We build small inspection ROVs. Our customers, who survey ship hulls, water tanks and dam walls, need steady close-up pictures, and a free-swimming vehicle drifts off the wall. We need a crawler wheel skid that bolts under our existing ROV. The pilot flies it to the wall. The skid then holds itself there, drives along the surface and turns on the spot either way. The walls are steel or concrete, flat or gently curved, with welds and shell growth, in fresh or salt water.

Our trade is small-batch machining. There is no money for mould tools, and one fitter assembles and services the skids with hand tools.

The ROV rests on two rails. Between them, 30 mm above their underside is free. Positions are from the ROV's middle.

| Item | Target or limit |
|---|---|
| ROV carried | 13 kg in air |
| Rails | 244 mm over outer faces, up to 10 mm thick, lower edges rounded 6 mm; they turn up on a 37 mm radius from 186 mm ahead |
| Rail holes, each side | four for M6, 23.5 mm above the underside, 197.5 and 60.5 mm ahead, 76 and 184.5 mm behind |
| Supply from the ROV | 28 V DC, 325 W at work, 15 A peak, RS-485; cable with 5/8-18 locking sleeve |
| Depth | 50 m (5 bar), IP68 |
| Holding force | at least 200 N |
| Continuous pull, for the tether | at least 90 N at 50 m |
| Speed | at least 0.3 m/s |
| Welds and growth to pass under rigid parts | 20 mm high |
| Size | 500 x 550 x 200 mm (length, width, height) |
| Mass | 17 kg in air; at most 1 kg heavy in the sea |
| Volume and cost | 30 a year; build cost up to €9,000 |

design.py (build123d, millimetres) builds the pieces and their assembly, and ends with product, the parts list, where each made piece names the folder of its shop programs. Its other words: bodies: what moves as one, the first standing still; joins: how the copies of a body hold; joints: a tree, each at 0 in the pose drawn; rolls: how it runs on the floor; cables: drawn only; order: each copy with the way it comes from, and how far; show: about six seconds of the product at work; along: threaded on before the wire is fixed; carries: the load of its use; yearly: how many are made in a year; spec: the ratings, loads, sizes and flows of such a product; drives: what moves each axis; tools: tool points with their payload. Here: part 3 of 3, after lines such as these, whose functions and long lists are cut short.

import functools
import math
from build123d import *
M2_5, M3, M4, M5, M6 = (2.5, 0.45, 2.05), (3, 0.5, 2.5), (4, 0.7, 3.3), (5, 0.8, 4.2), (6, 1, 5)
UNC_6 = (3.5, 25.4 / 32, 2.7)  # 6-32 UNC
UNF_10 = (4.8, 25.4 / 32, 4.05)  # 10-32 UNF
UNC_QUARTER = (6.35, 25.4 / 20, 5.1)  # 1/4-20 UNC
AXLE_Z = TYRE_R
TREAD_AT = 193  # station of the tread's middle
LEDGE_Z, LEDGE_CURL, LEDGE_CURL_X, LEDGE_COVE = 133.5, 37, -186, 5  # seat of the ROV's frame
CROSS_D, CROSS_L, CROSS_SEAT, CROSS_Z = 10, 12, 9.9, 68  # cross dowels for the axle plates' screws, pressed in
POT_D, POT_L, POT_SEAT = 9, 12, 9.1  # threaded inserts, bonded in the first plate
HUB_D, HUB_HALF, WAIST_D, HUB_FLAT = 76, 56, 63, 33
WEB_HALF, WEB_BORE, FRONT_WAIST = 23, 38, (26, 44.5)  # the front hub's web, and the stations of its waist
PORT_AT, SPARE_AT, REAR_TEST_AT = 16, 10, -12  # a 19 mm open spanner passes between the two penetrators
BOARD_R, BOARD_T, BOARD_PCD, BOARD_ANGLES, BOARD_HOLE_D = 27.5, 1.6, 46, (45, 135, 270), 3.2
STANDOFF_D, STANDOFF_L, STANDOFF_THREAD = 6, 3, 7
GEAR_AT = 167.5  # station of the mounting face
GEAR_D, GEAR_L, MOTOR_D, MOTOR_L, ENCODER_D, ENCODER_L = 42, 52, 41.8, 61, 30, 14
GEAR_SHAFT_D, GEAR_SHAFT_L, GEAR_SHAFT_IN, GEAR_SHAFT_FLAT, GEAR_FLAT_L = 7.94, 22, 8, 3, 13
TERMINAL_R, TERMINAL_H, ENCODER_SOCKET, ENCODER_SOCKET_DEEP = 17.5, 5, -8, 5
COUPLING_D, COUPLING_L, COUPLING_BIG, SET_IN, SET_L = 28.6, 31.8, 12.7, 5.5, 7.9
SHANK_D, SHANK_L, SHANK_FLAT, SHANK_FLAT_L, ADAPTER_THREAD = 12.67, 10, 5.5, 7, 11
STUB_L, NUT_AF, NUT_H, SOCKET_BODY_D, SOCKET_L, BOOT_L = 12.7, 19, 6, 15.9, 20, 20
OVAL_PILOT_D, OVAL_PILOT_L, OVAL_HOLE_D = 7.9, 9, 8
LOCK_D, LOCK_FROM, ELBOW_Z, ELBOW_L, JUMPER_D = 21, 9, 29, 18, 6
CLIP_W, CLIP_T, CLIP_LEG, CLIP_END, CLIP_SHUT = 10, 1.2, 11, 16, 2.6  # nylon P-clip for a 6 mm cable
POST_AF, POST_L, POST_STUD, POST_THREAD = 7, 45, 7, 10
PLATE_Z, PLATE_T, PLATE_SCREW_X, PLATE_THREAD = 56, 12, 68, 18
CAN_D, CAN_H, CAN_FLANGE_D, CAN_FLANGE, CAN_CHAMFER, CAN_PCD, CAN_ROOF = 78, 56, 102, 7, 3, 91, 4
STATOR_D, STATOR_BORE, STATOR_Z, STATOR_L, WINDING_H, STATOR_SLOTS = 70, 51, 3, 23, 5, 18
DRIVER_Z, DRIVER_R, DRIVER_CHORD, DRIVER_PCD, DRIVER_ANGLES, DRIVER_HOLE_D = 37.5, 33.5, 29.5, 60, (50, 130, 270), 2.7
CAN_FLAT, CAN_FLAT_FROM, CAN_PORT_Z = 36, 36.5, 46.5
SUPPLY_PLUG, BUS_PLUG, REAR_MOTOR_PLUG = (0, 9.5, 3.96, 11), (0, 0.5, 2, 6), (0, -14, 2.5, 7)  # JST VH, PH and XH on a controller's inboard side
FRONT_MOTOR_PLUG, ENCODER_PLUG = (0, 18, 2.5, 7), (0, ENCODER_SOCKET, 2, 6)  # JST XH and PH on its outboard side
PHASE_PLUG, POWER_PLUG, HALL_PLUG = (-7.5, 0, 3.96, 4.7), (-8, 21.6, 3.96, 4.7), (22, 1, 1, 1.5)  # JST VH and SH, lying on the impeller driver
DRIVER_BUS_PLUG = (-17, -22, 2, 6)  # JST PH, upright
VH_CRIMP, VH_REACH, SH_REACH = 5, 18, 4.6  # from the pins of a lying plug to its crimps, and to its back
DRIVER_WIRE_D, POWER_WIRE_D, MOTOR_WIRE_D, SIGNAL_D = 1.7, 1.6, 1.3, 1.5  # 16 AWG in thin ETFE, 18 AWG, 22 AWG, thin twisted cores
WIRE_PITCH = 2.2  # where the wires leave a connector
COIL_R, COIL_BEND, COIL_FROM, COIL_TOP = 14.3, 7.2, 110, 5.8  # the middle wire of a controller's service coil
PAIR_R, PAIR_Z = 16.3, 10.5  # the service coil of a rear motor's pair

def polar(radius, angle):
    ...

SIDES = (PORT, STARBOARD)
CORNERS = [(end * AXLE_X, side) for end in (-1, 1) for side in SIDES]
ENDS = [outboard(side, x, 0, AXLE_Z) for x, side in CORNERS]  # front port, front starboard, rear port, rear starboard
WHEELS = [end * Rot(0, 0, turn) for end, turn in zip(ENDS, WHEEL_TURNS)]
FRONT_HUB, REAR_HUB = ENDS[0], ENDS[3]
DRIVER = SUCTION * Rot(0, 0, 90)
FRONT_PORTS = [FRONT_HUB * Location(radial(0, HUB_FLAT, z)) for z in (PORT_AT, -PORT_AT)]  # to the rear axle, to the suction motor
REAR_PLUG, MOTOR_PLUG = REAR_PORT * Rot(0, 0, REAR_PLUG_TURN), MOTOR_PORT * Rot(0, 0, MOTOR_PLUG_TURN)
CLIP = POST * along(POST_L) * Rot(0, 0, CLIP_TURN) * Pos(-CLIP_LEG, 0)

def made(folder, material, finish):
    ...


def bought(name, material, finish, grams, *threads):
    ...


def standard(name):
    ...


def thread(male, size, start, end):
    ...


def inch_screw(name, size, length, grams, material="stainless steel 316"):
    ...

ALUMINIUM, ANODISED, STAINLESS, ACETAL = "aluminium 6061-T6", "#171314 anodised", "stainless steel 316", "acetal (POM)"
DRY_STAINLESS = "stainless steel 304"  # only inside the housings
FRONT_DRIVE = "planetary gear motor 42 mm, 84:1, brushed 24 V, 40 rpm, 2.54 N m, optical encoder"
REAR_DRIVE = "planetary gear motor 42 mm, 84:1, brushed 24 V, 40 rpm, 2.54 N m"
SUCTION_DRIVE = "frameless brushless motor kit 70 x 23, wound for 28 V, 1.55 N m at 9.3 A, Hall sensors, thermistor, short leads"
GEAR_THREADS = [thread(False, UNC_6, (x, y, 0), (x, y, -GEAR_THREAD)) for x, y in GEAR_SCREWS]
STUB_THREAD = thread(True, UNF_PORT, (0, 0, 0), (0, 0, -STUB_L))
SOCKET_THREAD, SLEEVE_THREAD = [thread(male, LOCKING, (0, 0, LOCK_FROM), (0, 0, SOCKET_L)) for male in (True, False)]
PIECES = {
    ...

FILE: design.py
    "Rear hub": made("rear_hub", ALUMINIUM, ANODISED),
    "Motor housing": made("motor_housing", ALUMINIUM, ANODISED),
    "Journal cap": made("journal_cap", ALUMINIUM, ANODISED),
    "Wheel hub": made("wheel_hub", ALUMINIUM, ANODISED),
    "Adapter shaft": made("adapter_shaft", STAINLESS, "stainless steel"),
    "Wheel controller": made("wheel_controller", "FR4", "green"),
    "Motor plate": made("motor_plate", ALUMINIUM, ANODISED),
    "Motor can": made("motor_can", ALUMINIUM, ANODISED),
    "Motor base": made("motor_base", ALUMINIUM, ANODISED),
    "Driver carrier": made("driver_carrier", ALUMINIUM, "aluminium"),
    "Magnet bell": made("magnet_bell", ALUMINIUM, "aluminium"),
    "Bearing spacer": made("bearing_spacer", ALUMINIUM, "aluminium"),
    "Shaft spacer": made("shaft_spacer", ALUMINIUM, "aluminium"),
    "Impeller shaft": made("impeller_shaft", STAINLESS, "chrome"),
    "Impeller driver": made("impeller_driver", "FR4", "green"),
    "Rotor hub": made("rotor_hub", STAINLESS, "stainless steel"),
    "Rotor plate": made("rotor_plate", ACETAL, "black plastic"),
    "Shroud": made("shroud", ACETAL, "black plastic"),
    "Skirt": made("skirt", "rubber CR", "black rubber"),
    # The tyres are bought whole; the fitter trims the inner bead and drills the two screw seats
    "Port tyre": bought("chevron model truck tyre 66x43.00-25, 162 x 113, left, inner bead trimmed", "rubber NR", "#3d3c3a rubber", 340),
    "Starboard tyre": bought("chevron model truck tyre 66x43.00-25, 162 x 113, right, inner bead trimmed", "rubber NR", "#3d3c3a rubber", 340),
    "Front gearhead": bought(FRONT_DRIVE, "steel", "steel", 440, *GEAR_THREADS),
    "Front motor": bought(FRONT_DRIVE, "zinc steel", "grey zinc steel", 430),
    "Encoder": bought(FRONT_DRIVE, "PC", "black plastic", 20),
    "Front output shaft": bought(FRONT_DRIVE, "steel C45", "steel", 13),
    "Rear gearhead": bought(REAR_DRIVE, "steel", "steel", 440, *GEAR_THREADS),
    "Rear motor": bought(REAR_DRIVE, "zinc steel", "grey zinc steel", 430),
    "Rear output shaft": bought(REAR_DRIVE, "steel C45", "steel", 13),
    "Coupling": bought("helical beam coupling 28.6 x 31.8, bores 7.94 and 12.7, 12 N m", "stainless steel 17-4 PH", "stainless steel", 122,
                       thread(False, UNC_QUARTER, (0, GEAR_SHAFT_FLAT, SET_IN), (0, COUPLING_D / 2, SET_IN)),
                       thread(False, UNC_QUARTER, (0, SHANK_FLAT, COUPLING_L - SET_IN), (0, COUPLING_D / 2, COUPLING_L - SET_IN))),
    "Coupling sleeve": bought("adhesive-lined heat-shrink sleeve 38 mm, 2:1", "polyolefin", "black plastic", 2.3),
    "Set screw": inch_screw("set screw 1/4-20 x 5/16, cup point", UNC_QUARTER, SET_L, 1.5, DRY_STAINLESS),
    "Dowel": bought("dowel pin 1/8 x 1-1/8 in", STAINLESS, "stainless steel", 1.8),
    "Bush": bought("polymer plain bush 50 x 55 x 50", "bearing polymer", "#e3cf62 plastic", 30),
    "Inner thrust washer": bought("polymer thrust washer 13 x 28 x 1.5", "bearing polymer", "#e3cf62 plastic", 1.1),
    "Outer thrust washer": bought("polymer thrust washer 30 x 40 x 1.5", "bearing polymer", "#e3cf62 plastic", 1.2),
    "Axle seal": bought("rotary shaft seal 12.7 x 22.2 x 4.8, pressure type, 10 bar, FKM, stainless spring", "rubber FKM", "#4a3226 rubber", 2.7),
    "Large X-ring": bought("X-ring seal size 328, 46.99 x 5.33, NBR 70", "rubber NBR", "black rubber", 4.6),
    "Small X-ring": bought("X-ring seal size 112, 12.37 x 2.62, FKM 75", "rubber FKM", "#4a3226 rubber", 0.5),
    "Port O-ring": {"bought": "ORING 12.42x1.78", "material": "rubber NBR"},
    "Base O-ring": {"bought": "ORING 77x2", "material": "rubber NBR"},
    "ROV connector": bought("wet-mate bulkhead power inlet, 28 V DC and bus, 8 shrouded pins, 5 A each, 7/16-20", STAINLESS, "stainless steel", 42, STUB_THREAD, SOCKET_THREAD),
    "Jumper socket": bought("wet-mate flange connector, 4 female contacts, 10 A each", STAINLESS, "stainless steel", 36, SOCKET_THREAD),
    "Motor socket": bought("wet-mate flange connector, 4 shrouded pins, 10 A each", STAINLESS, "stainless steel", 30, SOCKET_THREAD),
    # A plug, a penetrator and the cable between them are bought as one moulded jumper
    # The two plugs are of opposite gender, so neither fits the other's socket.
    "Jumper plug": bought("wet-mate right-angle plug, 4 pins, 10 A each, with locking sleeve", "acetal and neoprene", "black plastic", 16, SLEEVE_THREAD),
    "Motor plug": bought("wet-mate right-angle plug, 4 female contacts, 10 A each, with locking sleeve", "acetal and neoprene", "black plastic", 17, SLEEVE_THREAD),
    "Penetrator": bought("moulded cable penetrator 7/16-20, 4 cores, 10 A each", STAINLESS, "stainless steel", 30, STUB_THREAD),
    "Blanking plug": bought("bulkhead blanking plug 7/16-20", STAINLESS, "stainless steel", 23, STUB_THREAD),
    "Cable clip": bought("nylon P-clip 6 mm, 10 wide, M4, black", "PA6", "black plastic", 0.65) | {"flexible": True},
    "Skirt clamp": bought("worm-drive hose clamp DIN 3017, 170-190, band 9, W5", STAINLESS, "stainless steel", 46),
    "Clip post": bought("male-female hexagon standoff M4 x 45 + 7, 7 across flats, stainless", STAINLESS, "stainless steel", 15,
                        thread(True, M4, (0, 0, 0), (0, 0, -POST_STUD)), thread(False, M4, (0, 0, POST_L), (0, 0, POST_L - POST_THREAD))),
    "Standoff": bought("aluminium round spacer M3 x 3, plain, outside 6", "aluminium", "aluminium", 0.16),
    "Cross dowel": bought("cross dowel barrel nut M5, 10 x 12, slotted, stainless", STAINLESS, "stainless steel", 6.2, thread(False, M5, (0, -CROSS_D / 2, 0), (0, CROSS_D / 2, 0))),
    "Float insert M5": bought("knurled bonding insert M5, 9 x 12, stainless", STAINLESS, "stainless steel", 3.7, thread(False, M5, (0, 0, 0), (0, 0, -POT_L))),
    "Float insert M4": bought("knurled bonding insert M4, 9 x 12, stainless", STAINLESS, "stainless steel", 4.4, thread(False, M4, (0, 0, 0), (0, 0, -POT_L))),
    "Stator": bought(SUCTION_DRIVE, "laminated silicon steel", "steel", 220),
    "Stator windings": bought(SUCTION_DRIVE, "copper, potted", "copper", 110),
    "Hall sensors": bought(SUCTION_DRIVE, "glass-epoxy board", "green", 2.9),
    "Magnet ring": bought(SUCTION_DRIVE, "steel ring with neodymium magnets", "nickel", 138),
    "Bearing outer ring": {"bought": "BEARING 6901"},
    "Bearing inner ring": {"bought": "BEARING 6901"},
    "Bore circlip": bought("bore circlip DIN 472 24 x 1.2, groove 25.2 x 1.3", "spring steel", "blackened spring steel", 1.4) | {"flexible": True},
    "Shaft circlip": bought("shaft circlip DIN 471 12 x 1, groove 11.5 x 1.1", "spring steel", "blackened spring steel", 0.5) | {"flexible": True},
    "Lip seal": bought("rotary shaft seal 12 x 24 x 6, pressure type, 10 bar, FKM, stainless spring", "rubber FKM", "#4a3226 rubber", 4.3),
    "Rotor key": bought("parallel key DIN6885 A 3 x 3 x 10, stainless", STAINLESS, "stainless steel", 0.7),
    "Rotor washer": bought("flat washer No. 6 x 5/8 in", STAINLESS, "stainless steel", 1.8),
    "Float washer": bought("flat washer M5, 5.3 x 12 x 1", STAINLESS, "stainless steel", 0.7),
    "Lock washer": bought("spring lock washer No. 6", STAINLESS, "stainless steel", 0.14),
    "Rotor screw": inch_screw("pan head screw 6-32 x 1/2", UNC_6, 12.7, 1.4),
    "Gearhead screw": inch_screw("socket cap screw 6-32 x 3/8", UNC_6, 9.5, 1.2, DRY_STAINLESS),
    "Flange screw": inch_screw("socket cap screw 6-32 x 3/8", UNC_6, 9.5, 1.2),
    "Journal cap screw": inch_screw("socket cap screw 6-32 x 3/8", UNC_6, 9.5, 1.2),
    "Wheel screw": inch_screw("pan head sealing screw 1/4-20 x 1/2, silicone ring under the head", UNC_QUARTER, 12.7, 6),
    "Test port screw": inch_screw("pan head sealing screw 10-32 x 3/8, silicone ring under the head", UNF_10, 9.5, 2.8),
    "Tyre screw": standard("TAPPING 3.5x9.5"),
    "Stack screw": standard("ISO4762 M5x60"),
    "Float screw": standard("ISO4762 M5x50"),
    "Axle plate screw": standard("ISO4762 M5x35"),
    "Frame screw": standard("ISO4762 M4x25"),
    "Can screw": standard("ISO4762 M4x12"),
    "Motor plate screw": standard("ISO7380 M6x35"),
    "Clip screw": standard("ISO7045 M4x10"),
    "Controller screw": standard("ISO7045 M3x10"),
    "Driver screw": standard("ISO7045 M2.5x6"),
    "Base screw": standard("ISO10642 M4x12"),
    "Rotor hub screw": standard("ISO10642 M3x8"),
    "Index pin": standard("ISO2338 4x16"),
    "Shroud screw": standard("ISO10642 M2.5x6"),
    "Socket screw": standard("ISO4762 M3x8"),
    "Washer M4": standard("ISO7089 M4"),
    "Washer M5": standard("ISO7089 M5"),
    "Washer M6": standard("ISO7089 M6"),
}

WHEEL_NAMES = ["front port wheel", "front starboard wheel", "rear port wheel", "rear starboard wheel"]
TYRES = ["Port tyre-1", "Starboard tyre-1", "Port tyre-2", "Starboard tyre-2"]
GEARHEADS, MOTORS, OUTPUTS = [[f"{end} {part}-{k}" for end in ("Front", "Rear") for k in (1, 2)] for part in ("gearhead", "motor", "output shaft")]


def copies(name, first, count=1):
    return [f"{name}-{first + k}" for k in range(count)]


def share(name, k, count=1):
    """The copies that belong to the k-th wheel, side or axle, counted from 0."""
    return copies(name, k * count + 1, count)


def point(place, *local):
    return [round(v, 2) for v in (place * Pos(*local)).position]


def way(place, *local):
    return [round(v, 4) for v in (place * Pos(*local)).position - place.position]


def put(names, source=None, travel=20):
    return {"put": names} | ({"from": list(source), "travel": travel} if source else {})


def stretched(names):
    return {"put": names, "in_place": "opened"}  # closed rubber, stretched over its seat


def wheel_body(k):
    singles = ("Coupling", "Coupling sleeve", "Adapter shaft", "Dowel", "Small X-ring", "Wheel hub", "Bush", "Wheel screw")
    pairs = ("Set screw", "Wheel insert", "Tyre screw")
    return [OUTPUTS[k], TYRES[k], *[f"{name}-{k + 1}" for name in singles], *[c for name in pairs for c in share(name, k, 2)]]


def drive_steps(k):
    """One motor housing, with its gearmotor, coupling, adapter shaft and rings."""
    out, inward, key = way(ENDS[k], 0, 0, 1), way(ENDS[k], 0, 0, -1), way(WHEELS[k], 0, 1, 0)
    gearmotor = [GEARHEADS[k], MOTORS[k], OUTPUTS[k], *(share("Encoder", k) if k < 2 else [])]
    first_set, second_set = share("Set screw", k, 2)
    shaft = [put(share("Adapter shaft", k)), put(share("Coupling", k), inward, 20), put([second_set], key, 15), put(share("Coupling sleeve", k), inward, 35)]
    return [put(share("Motor housing", k)), put(gearmotor, inward, 165), put(share("Lock washer", k, 4), out, 30), put(share("Gearhead screw", k, 4), out, 30),
            {"group": f"shaft {k + 1}", "steps": shaft}, put([f"@shaft {k + 1}"], out, 25), put([first_set], key, 30), stretched(share("Large X-ring", k, 4))]


def journal_steps(k):
    """Closes one housing. A thin fitting sleeve takes the seals' lips over the dowel's hole."""
    out, key = way(ENDS[k], 0, 0, 1), way(WHEELS[k], 0, 1, 0)
    cap = [put(share("Journal cap", k)), *[put([seal], out, 15) for seal in share("Axle seal", k, 2)]]
    return [put(share("Inner thrust washer", k), out, 35), {"group": f"journal {k + 1}", "steps": cap}, put([f"@journal {k + 1}"], out, 110),
            put(share("Journal cap screw", k, 4), out, 20), put(share("Outer thrust washer", k), out, 25), put(share("Dowel", k), key, 35)]


def wheel_steps(k):
    inward, screw = way(ENDS[k], 0, 0, -1), way(WHEELS[k], 1, 0, 0)
    ways = (screw, [-v for v in screw])
    return [put(share("Wheel hub", k)), put(share("Small X-ring", k), inward, 75), put(share("Bush", k), inward, 60),
            *[put([shell], side, 45) for shell, side in zip(share("Wheel insert", k, 2), ways)], stretched([TYRES[k]]),
            *[put([name], side) for name, side in zip(share("Tyre screw", k, 2), ways)]]


def axle_steps(end):
    """A sealed axle with its wheels; end 0 is the front."""
    if end == 0:
        steps = [put(["Front hub-1"]), put(["Port O-ring-1"], ABOVE), put(["ROV connector-1"], ABOVE), put(copies("Port O-ring", 2, 2), AFT), put(copies("Penetrator", 1, 2), AFT)]
        for k in (0, 1):
            out = way(ENDS[k], 0, 0, 1)
            steps += [put(share("Standoff", k, 3), out, 50), put(share("Wheel controller", k), out, 40), put(share("Controller screw", k, 3), out, 40)]
    else:
        steps = [put(["Rear hub-1"]), put(["Port O-ring-4"], FORWARD), put(["Jumper socket-1"], FORWARD), put(share("Socket screw", 0, 2), FORWARD),
                 put(["Port O-ring-5"], AFT), put(["Blanking plug-1"], AFT)]
    for k in (2 * end, 2 * end + 1):
        out = way(ENDS[k], 0, 0, 1)
        steps += [{"group": f"drive {k + 1}", "steps": drive_steps(k)}, put([f"@drive {k + 1}"], out, 30), put(share("Flange screw", k, 4), out, 20), *journal_steps(k),
                  {"group": f"wheel {k + 1}", "steps": wheel_steps(k)}, put([f"@wheel {k + 1}"], out, 110), put(share("Wheel screw", k), out, 20)]
    return steps + [put(share("Test port screw", end), AFT if end else FORWARD)]


def side_steps(k):
    """A side frame with its inner and outboard floats; side 0 is port."""
    out, inward, hand = (0, SIDES[k], 0), (0, -SIDES[k], 0), ("Port", "Starboard")[k]
    stack = [put([f"{hand} float plate-1"]), put(share("Float insert M5", k, 6) + share("Float insert M4", k, 2), out), put(share("Middle float plate", k), inward),
             put(share("Inner float plate", k), inward), put(share("Screw cup", k, 3), inward), put(share("Stack screw", k, 3), inward, 75)]
    return [put([f"{hand} frame-1"]), put(share("Cross dowel", k, 4), inward), {"group": f"stack {k + 1}", "steps": stack}, put([f"@stack {k + 1}"], inward),
            put(copies("Washer M4", 4 * k + 1, 2), out), put(copies("Frame screw", 4 * k + 1, 2), out, 40),
            put(share("Outboard float", k), out), put(share("Float washer", k, 3), out, 50), put(share("Float screw", k, 3), out, 100)]


def side_fixings(k):
    out = (0, SIDES[k], 0)
    return [put(share("Washer M6", k, 2), out), put(share("Motor plate screw", k, 2), out, 45),
            put(copies("Washer M4", 4 * k + 3, 2), out), put(copies("Frame screw", 4 * k + 3, 2), out, 40)]


ABOVE, BELOW, FORWARD, AFT = (0, 0, 1), (0, 0, -1), (-1, 0, 0), (1, 0, 0)
BELL_STEPS = [put(["Impeller shaft-1"]), put(["Magnet bell-1"], ABOVE, 35), put(["Magnet ring-1"], BELOW, 55)]
ROTOR_STEPS = [put(["Rotor hub-1"]), put(["Rotor plate-1"], ABOVE), put(copies("Rotor hub screw", 1, 4), ABOVE)]
SHROUD_STEPS = [put(["Shroud-1"]), put(["Skirt-1"], BELOW), put(["Skirt clamp-1"], BELOW, 40)]
BASE_STEPS = [put(["Motor base-1"]), put(["Index pin-1"], ABOVE), put(["Bearing outer ring-1", "Bearing inner ring-1"], ABOVE, 30), put(["Bearing spacer-1", "Shaft spacer-1"], ABOVE),
              put(["Bearing outer ring-2", "Bearing inner ring-2"], ABOVE), put(["Bore circlip-1"], ABOVE, 10), put(["Stator-1", "Stator windings-1", "Hall sensors-1"], ABOVE, 35),
              {"group": "bell", "steps": BELL_STEPS}, put(["@bell"], ABOVE, 60), put(["Shaft circlip-1"], BELOW, 35), put(["Lip seal-1"], BELOW, 35), put(["Lip seal-2"], BELOW, 30),
              put(["Driver carrier-1"], ABOVE), put(["Impeller driver-1"], ABOVE), put(copies("Driver screw", 1, 3), ABOVE)]
SUCTION_STEPS = [put(["Motor can-1"]), put(["Port O-ring-6"], FORWARD), put(["Motor socket-1"], FORWARD), put(share("Socket screw", 1, 2), FORWARD), put(["Base O-ring-1"], BELOW),
                 {"group": "base", "steps": BASE_STEPS}, put(["@base"], BELOW, 55), put(copies("Base screw", 1, 4), BELOW), put(["Test port screw-3"], AFT)]
# Both jumpers come with the front axle. Their plugs are passed up ahead of the motor plate, and are laid in from above and mated once the axles are in.
ORDER = [put(["Motor plate-1"]), {"group": "suction motor", "steps": SUCTION_STEPS}, {"put": ["@suction motor"], "path": [[0, 0, -70]]},
         put(copies("Washer M4", 9, 4), ABOVE, 50), put(copies("Can screw", 1, 4), ABOVE, 60), put(["Clip post-1"], ABOVE),
         {"group": "starboard side", "steps": side_steps(1)}, put(["@starboard side"], (0, 1, 0), 90), put(copies("Tie rod", 1, 2), (0, -1, 0), 30), *side_fixings(1),
         put(["Rear float-1"], (0, -1, 0), 160), {"group": "port side", "steps": side_steps(0)}, put(["@port side"], (0, -1, 0), 90), *side_fixings(0),
         {"group": "front axle", "steps": axle_steps(0)}, put(["@front axle"], BELOW, 110), {"group": "rear axle", "steps": axle_steps(1)}, put(["@rear axle"], BELOW, 110),
         put(copies("Axle plate", 1, 4), BELOW), put(copies("Washer M5", 1, 8), BELOW), put(copies("Axle plate screw", 1, 8), BELOW, 45),
         put(["Jumper plug-1", "Motor plug-1"], FORWARD, 25), put(["Cable clip-1"], ABOVE, 30), put(["Washer M4-13"], ABOVE, 30), put(["Clip screw-1"], ABOVE, 40),
         {"group": "shroud", "steps": SHROUD_STEPS}, put(["@shroud"], BELOW, 30), put(copies("Shroud screw", 1, 8), BELOW, 55),
         put(["Rotor key-1"], FORWARD, 6), {"group": "rotor", "steps": ROTOR_STEPS}, put(["@rotor"], BELOW, 50),
         put(["Rotor washer-1"], BELOW), put(["Lock washer-17"], BELOW), put(["Rotor screw-1"], BELOW)]


def lead(d, finish, *stations):
    """stations: (place, point, heading), the last two in that place's coordinates."""
    return {"d": d, "finish": finish, "through": [["chassis", point(place, *at), way(place, *Vector(*heading).normalized())] for place, at, heading in stations]}


def slack(place, radius, angles, heights):
    """Stations along a helix about a place's z: spare wire, laid round a wall, so that its plug is reached with the joint open."""
    (start, end), (low, high) = angles, heights
    steps, run = math.ceil(abs(end - start) / 90), math.radians(end - start) * radius
    marks = [(start + (end - start) * k / steps, low + (high - low) * k / steps) for k in range(steps + 1)]
    return [(place, (*polar(radius, angle), z), (*polar(run, angle + 90), high - low)) for angle, z in marks]


def plug_top(plug, pole, inboard):
    """Where a wire leaves a plug on a wheel controller; pole is -1, 0 or 1 along its row."""
    x, y, pitch, height = plug
    return x + pole * pitch / 2, y, WEB_HALF + STANDOFF_L + (-height if inboard else BOARD_T + height)


WORLD, STUB_END, TERMINAL_AT = Location(), HUB_FLAT - STUB_L, GEAR_AT - GEAR_L - MOTOR_L - TERMINAL_H
PLUS_Y, MINUS_Y = (0, 1, 0), (0, -1, 0)
RED, BLACK, GREY, NEOPRENE = "red plastic", "black plastic", "grey plastic", "#1b1a19 plastic"
FEEDS = [(1, POWER_WIRE_D, RED), (0, SIGNAL_D, GREY), (-1, POWER_WIRE_D, BLACK)]  # 28 V, bus pair, 0 V
POLES = [(1, RED), (-1, BLACK)]


def mirrored(hand, stations):
    """Stations in the front hub's port half, taken over to the half given."""
    return [(place, (x, y, hand * z), (u, v, hand * w)) for place, (x, y, z), (u, v, w) in stations]


def supply_leads(k):
    """From the ROV connector to one controller, coiled in the hub's web: the board comes 50 mm clear of the hub's face with every plug on."""
    hand, leads = -SIDES[k], []
    for pole, d, colour in FEEDS:
        lane = -hand * pole * WIRE_PITCH
        coil = [(FRONT_HUB, (lane, STUB_END, WIRE_PITCH), MINUS_Y), *slack(FRONT_HUB, COIL_R - lane, (COIL_FROM, 540), (WIRE_PITCH, COIL_TOP))]
        if pole:
            coil += [(FRONT_HUB, (-COIL_R / 2, lane - COIL_R / 2, COIL_TOP), AFT), (FRONT_HUB, (-lane, 0, COIL_TOP), PLUS_Y)]
        else:
            coil += [(FRONT_HUB, (-COIL_R / 2, -COIL_R / 2, COIL_TOP + 2), (1, 0, 0.4)), (FRONT_HUB, (-1, -2.5, 13), (0.4, 0.7, 1))]
        leads.append(lead(d, colour, *mirrored(hand, coil), (ENDS[k], plug_top(SUPPLY_PLUG if pole else BUS_PLUG, pole, True), ABOVE)))
    return leads


def rear_pair(k):
    """From the rear jumper to one controller, once round the hub's web; the starboard pair first runs through the middle of the supply coils."""
    hand, leads = -SIDES[k], []
    for pole, colour in POLES:
        lane = pole * WIRE_PITCH / 2
        level = PAIR_Z + hand * lane
        entry = [(FRONT_HUB, (STUB_END, -hand * WIRE_PITCH / 2, PORT_AT + lane), FORWARD)]
        if hand > 0:
            entry += slack(FRONT_HUB, PAIR_R, (-17, -135), (PORT_AT + lane, level + 1))
        else:
            entry += [(FRONT_HUB, (7.5 - lane, -3, 5), (-0.1, -0.3, -1)), (FRONT_HUB, (6 - lane, -6, -4), (-0.3, -0.3, -1)), (FRONT_HUB, (-2, -11, -level), (-1, -0.3, 0))]
        coil = slack(FRONT_HUB, COIL_R, (-180, -360), (level, level)) + [(FRONT_HUB, (7.5, -12.5, level + 1), (-1, -0.5, 0.2))]
        leads.append(lead(MOTOR_WIRE_D, colour, *entry, *mirrored(hand, coil), (ENDS[k], plug_top(REAR_MOTOR_PLUG, pole, True), ABOVE)))
    return leads


def front_leads(k):
    """From one controller to its front motor and its encoder."""
    end, socket = ENDS[k], TERMINAL_AT + TERMINAL_H - ENCODER_L
    leads = [lead(MOTOR_WIRE_D, colour, (end, plug_top(FRONT_MOTOR_PLUG, pole, False), ABOVE), *slack(end, 18 + pole, (90 - pole * 28, 90 - pole * 245), (40.3, 43.7)),
                  (end, (-pole * TERMINAL_R, 0, TERMINAL_AT), ABOVE)) for pole, colour in POLES]
    level = socket - 2
    loop = [((5, ENCODER_SOCKET, level), AFT), ((13, 0, level), PLUS_Y), ((0, 11, level), FORWARD), ((-13, 0, level), MINUS_Y), ((-5, ENCODER_SOCKET, level), AFT),
            ((0, ENCODER_SOCKET, level + 5), ABOVE), ((0, ENCODER_SOCKET, socket + ENCODER_SOCKET_DEEP), ABOVE)]
    return leads + [lead(SIGNAL_D, GREY, (end, plug_top(ENCODER_PLUG, 0, False), ABOVE), *[(end, *station) for station in loop])]


def rear_leads(hand):
    """From the rear hub's socket to one rear motor."""
    return [lead(MOTOR_WIRE_D, colour, (REAR_HUB, (HUB_FLAT - OVAL_PILOT_L, pole * WIRE_PITCH / 2, hand * WIRE_PITCH / 2), FORWARD),
                 *slack(REAR_HUB, 14, (120 - 90 * pole, 420 - 90 * pole), (hand * 28, hand * 41.5)), (REAR_HUB, (pole * TERMINAL_R, 0, hand * TERMINAL_AT), (0, 0, hand)))
            for pole, colour in POLES]

def suction_leads():
    """Across the front hub to the jumper; in the can, from its socket to the driver, with a loop that lets the can lift off, and on to the stator."""
    core, leads = 7, []
    for pole, d, colour in FEEDS:
        lane = pole * WIRE_PITCH
        run = [((lane, STUB_END, 0), MINUS_Y), ((core - 1.5 + lane, 7, -0.5), (0.5, -1, -0.3)), ((core + lane, 0, COIL_BEND - PORT_AT), BELOW),
               ((core + COIL_BEND, 0, lane - PORT_AT), AFT), ((STUB_END, 0, lane - PORT_AT), AFT)]
        leads.append(lead(d, colour, *[(FRONT_HUB, *station) for station in run]))
    wall, top, roof = OVAL_PILOT_L - CAN_FLAT, DRIVER_Z + BOARD_T, CAN_H - CAN_ROOF
    x, y, pitch, height = POWER_PLUG
    for pole, colour in POLES:
        row, bend = y - pole * pitch / 2, 6.5 - pole
        plug = [((x + VH_REACH + bend, row - bend, top + height), PLUS_Y), *[((x + reach, row, top + height), FORWARD) for reach in (VH_REACH, VH_CRIMP)]]
        leads.append(lead(DRIVER_WIRE_D, colour, (DRIVER, (-pole * WIRE_PITCH / 2, wall, CAN_PORT_Z - 1), PLUS_Y), *slack(DRIVER * Pos(7, 4), 9.5 - pole, (0, 360), (roof - 3, roof - 7)),
                          *[(DRIVER, *station) for station in plug]))
    x, y, pitch, height = DRIVER_BUS_PLUG
    leads.append(lead(SIGNAL_D, GREY, (DRIVER, (0, wall, CAN_PORT_Z + 1.5), PLUS_Y), *slack(DRIVER, -x, (0, 180), (roof - 1, roof - 1)),
                      (DRIVER, (x, y + 6, roof - 1), MINUS_Y), (DRIVER, (x, y, top + height), BELOW)))
    coil_top, rise = STATOR_Z + STATOR_L + WINDING_H, DRIVER_CHORD + 1.5
    x, y, pitch, height = PHASE_PLUG
    for k, colour in zip((-1, 0, 1), ("yellow plastic", "blue plastic", "white plastic")):
        leads.append(lead(DRIVER_WIRE_D, colour, *[(DRIVER, (x - reach, k * pitch, top + height), FORWARD) for reach in (VH_CRIMP, VH_REACH)],
                          *[(DRIVER, (-rise, k * pitch, z), BELOW) for z in (top - 1, coil_top)]))
    x, y, pitch, height = HALL_PLUG
    return leads + [lead(SIGNAL_D, GREY, *[(DRIVER, (x + SH_REACH + run, y, top + height), AFT) for run in (0, 0.7)],
                         *[(DRIVER, (rise + 0.9, y, z), BELOW) for z in (top - 3.1, coil_top + 1.2)])]


# Both jumpers lie in the open well between the inner floats. The rear one climbs over the motor to its clip, and arches down behind it; the other makes one loop ahead of it.
THROUGH_CLIP = [(CLIP, (0, end * CLIP_W / 2, CLIP_T + JUMPER_D / 2), PLUS_Y) for end in (-1, 1)]
JUMPERS = [lead(JUMPER_D, NEOPRENE, (FRONT_PORTS[0], (0, 0, BOOT_L), ABOVE), (WORLD, (-51, -22, 97.5), (1, -0.35, 0.85)), (WORLD, (-12.5, -33.5, 116), (1, -0.2, 0)), *THROUGH_CLIP,
                (WORLD, (46, 8.5, 120.5), (-0.1, 1, 0.25)), (WORLD, (67, 36.5, 100), (0.6, -0.2, -1)), (REAR_PLUG, (ELBOW_L, 0, ELBOW_Z), FORWARD)),
           lead(JUMPER_D, NEOPRENE, (FRONT_PORTS[1], (0, 0, BOOT_L), ABOVE), (WORLD, (-47, 17.5, 72), (1, 0.6, -0.25)), (WORLD, (-29, 32.5, 88), (0, 0.3, 1)),
                (WORLD, (-46, 36.5, 107), (-1, 0, 0.1)), (MOTOR_PLUG, (ELBOW_L, 0, ELBOW_Z), FORWARD))]

product = {
    "name": "ROV crawler wheel skid",
    "yearly": 30,
    "pieces": PIECES,
    "bodies": {"chassis": ["Motor plate-1"], **{name: wheel_body(k) for k, name in enumerate(WHEEL_NAMES)},
               "impeller": ["Impeller shaft-1", "Magnet bell-1", "Magnet ring-1", *copies("Bearing inner ring", 1, 2), "Shaft spacer-1", "Shaft circlip-1", "Rotor plate-1", "Rotor key-1",
                            "Rotor hub-1", *copies("Rotor hub screw", 1, 4), "Rotor washer-1", "Lock washer-17", "Rotor screw-1"]},
    # Screws in metal take medium threadlocker, which also seals their threads; rings, seals, dowels and the rotor hub's bore take grease, and the gearmotors thermal compound
    "joins": [*[[f"{a}-{k}", f"{b}-{k}", how] for k in (1, 2, 3, 4)
                for a, b, how in (("Bush", "Wheel hub", "press"), ("Coupling sleeve", "Coupling", "glue"))],
              *[[seal, f"Journal cap-{k + 1}", "press"] for k in range(4) for seal in share("Axle seal", k, 2)],
              *[[dowel, f"{hand} frame-1", "press"] for k, hand in enumerate(("Port", "Starboard")) for dowel in share("Cross dowel", k, 4)], ["Index pin-1", "Motor base-1", "press"],
              *[[insert, f"{hand} float plate-1", "glue"] for k, hand in enumerate(("Port", "Starboard")) for insert in share("Float insert M5", k, 6) + share("Float insert M4", k, 2)],
              ["Stator-1", "Motor base-1", "glue"], ["Driver carrier-1", "Motor base-1", "glue"], ["Magnet ring-1", "Magnet bell-1", "glue"], ["Magnet bell-1", "Impeller shaft-1", "press"],
              *[[f"Lip seal-{k}", "Motor base-1", "press"] for k in (1, 2)], *[[f"Bearing inner ring-{k}", "Impeller shaft-1", "press"] for k in (1, 2)],
              ["Skirt-1", "Shroud-1", "press"], ["Skirt clamp-1", "Skirt-1", "clamp"]],
    "joints": [*[{"name": name, "type": "hinge", "on": "chassis", "moves": name, "at": [x, side * TREAD_AT, AXLE_Z], "axis": [0, -1, 0]} for name, (x, side) in zip(WHEEL_NAMES, CORNERS)],
               {"name": "impeller", "type": "hinge", "on": "chassis", "moves": "impeller", "at": [0, 0, PLATE_Z], "axis": [0, 0, -1]}],
    # A wheel turns at 40 rpm under its rated torque, and reaches the speed given only when it runs light
    "drives": [*[{"joint": name, "by": [GEARHEADS[k], OUTPUTS[k]], "rated": 2.54, "peak": 5, "speed": 384} for k, name in enumerate(WHEEL_NAMES)],
               {"joint": "impeller", "by": ["Stator-1", "Magnet ring-1"], "rated": 1.55, "peak": 1.55, "speed": 6780}],
    "rolls": {"along": list(FORWARD), "wheels": [list(pair) for pair in zip(WHEEL_NAMES, TYRES)]},
    "tools": [{"on": "Port frame-1", "at": [0, 0, LEDGE_Z], "payload_kg": 13}],  # the ROV sits on the ledges of both frames
    "carries": [{"on": ["Port frame-1", "Starboard frame-1"], "newtons": 128}, {"on": ["Motor plate-1"], "newtons": 275}],  # the ROV in air; the suction
    # Supply: 28 V and an RS-485 pair come from the ROV through the inlet on the front hub, three 5 A pins a pole; 11.6 A at work, 15 A at the peak.
    # 5 V: a step-down converter on each board, 70 mA at most. 12 V: a regulator on the impeller driver, 10 mA for its gates.
    # Front motors: a DRV8870 bridge on their side's controller (4 A fuse); 0.75 A rated, limited to 1.4 A, which is 5 N m; by two 22 AWG wires.
    # Encoders: that controller's 5 V and two inputs, by a four-core lead.
    # Rear motors: the controller's second bridge, 1.4 A, by two cores each of the rear jumper. There are no brakes: the bridges short the motors at rest.
    # Stall: the controller reads the front encoder and the rear bridge's shunt, and cuts a motor that has stood at its limit for 3 s.
    # Suction motor: the impeller driver (12 A fuse; 8.6 A at 22 kgf, limited to the motor's rated 9.3 A by a shunt and its amplifier), fed by the suction jumper; 16 AWG feeds and phases.
    # Hall sensors and winding thermistor: that driver's 5 V and four inputs, by a six-core lead; the driver lowers the current from 110 C.
    # Stop: the breaker on the surface unit cuts the 28 V, and each board stops its motors when the bus falls silent.
    # Every lead ends in a keyed plug at its board. In the hubs, wires meet the connectors' tails in 20 A pins under heat shrink
    "cables": [*[wire for k in (0, 1) for wire in supply_leads(k) + rear_pair(k) + front_leads(k)], *rear_leads(1), *rear_leads(-1), *suction_leads(), *JUMPERS],
    "order": ORDER,
    "show": [{"move": {"impeller": 720}, "seconds": 1}, {"move": {"roll": 500, "impeller": 3600}, "seconds": 2.5, "steady": True},
             {"move": {"roll": 0, "impeller": 6480}, "seconds": 2.5, "steady": True}],
    "spec": {"size": [450, 500, 180], "grams": 15000, "volts": 28, "watts": 325, "ip": 68,
             "mates": [["ROV connector-1", "5/8-18"]],  # takes the locking sleeve of the ROV's own cable
             "loads": [{"in": name, "bar": 5} for name in ("Front hub-1", "Motor can-1")]},  # 50 m of sea, which presses from outside
}
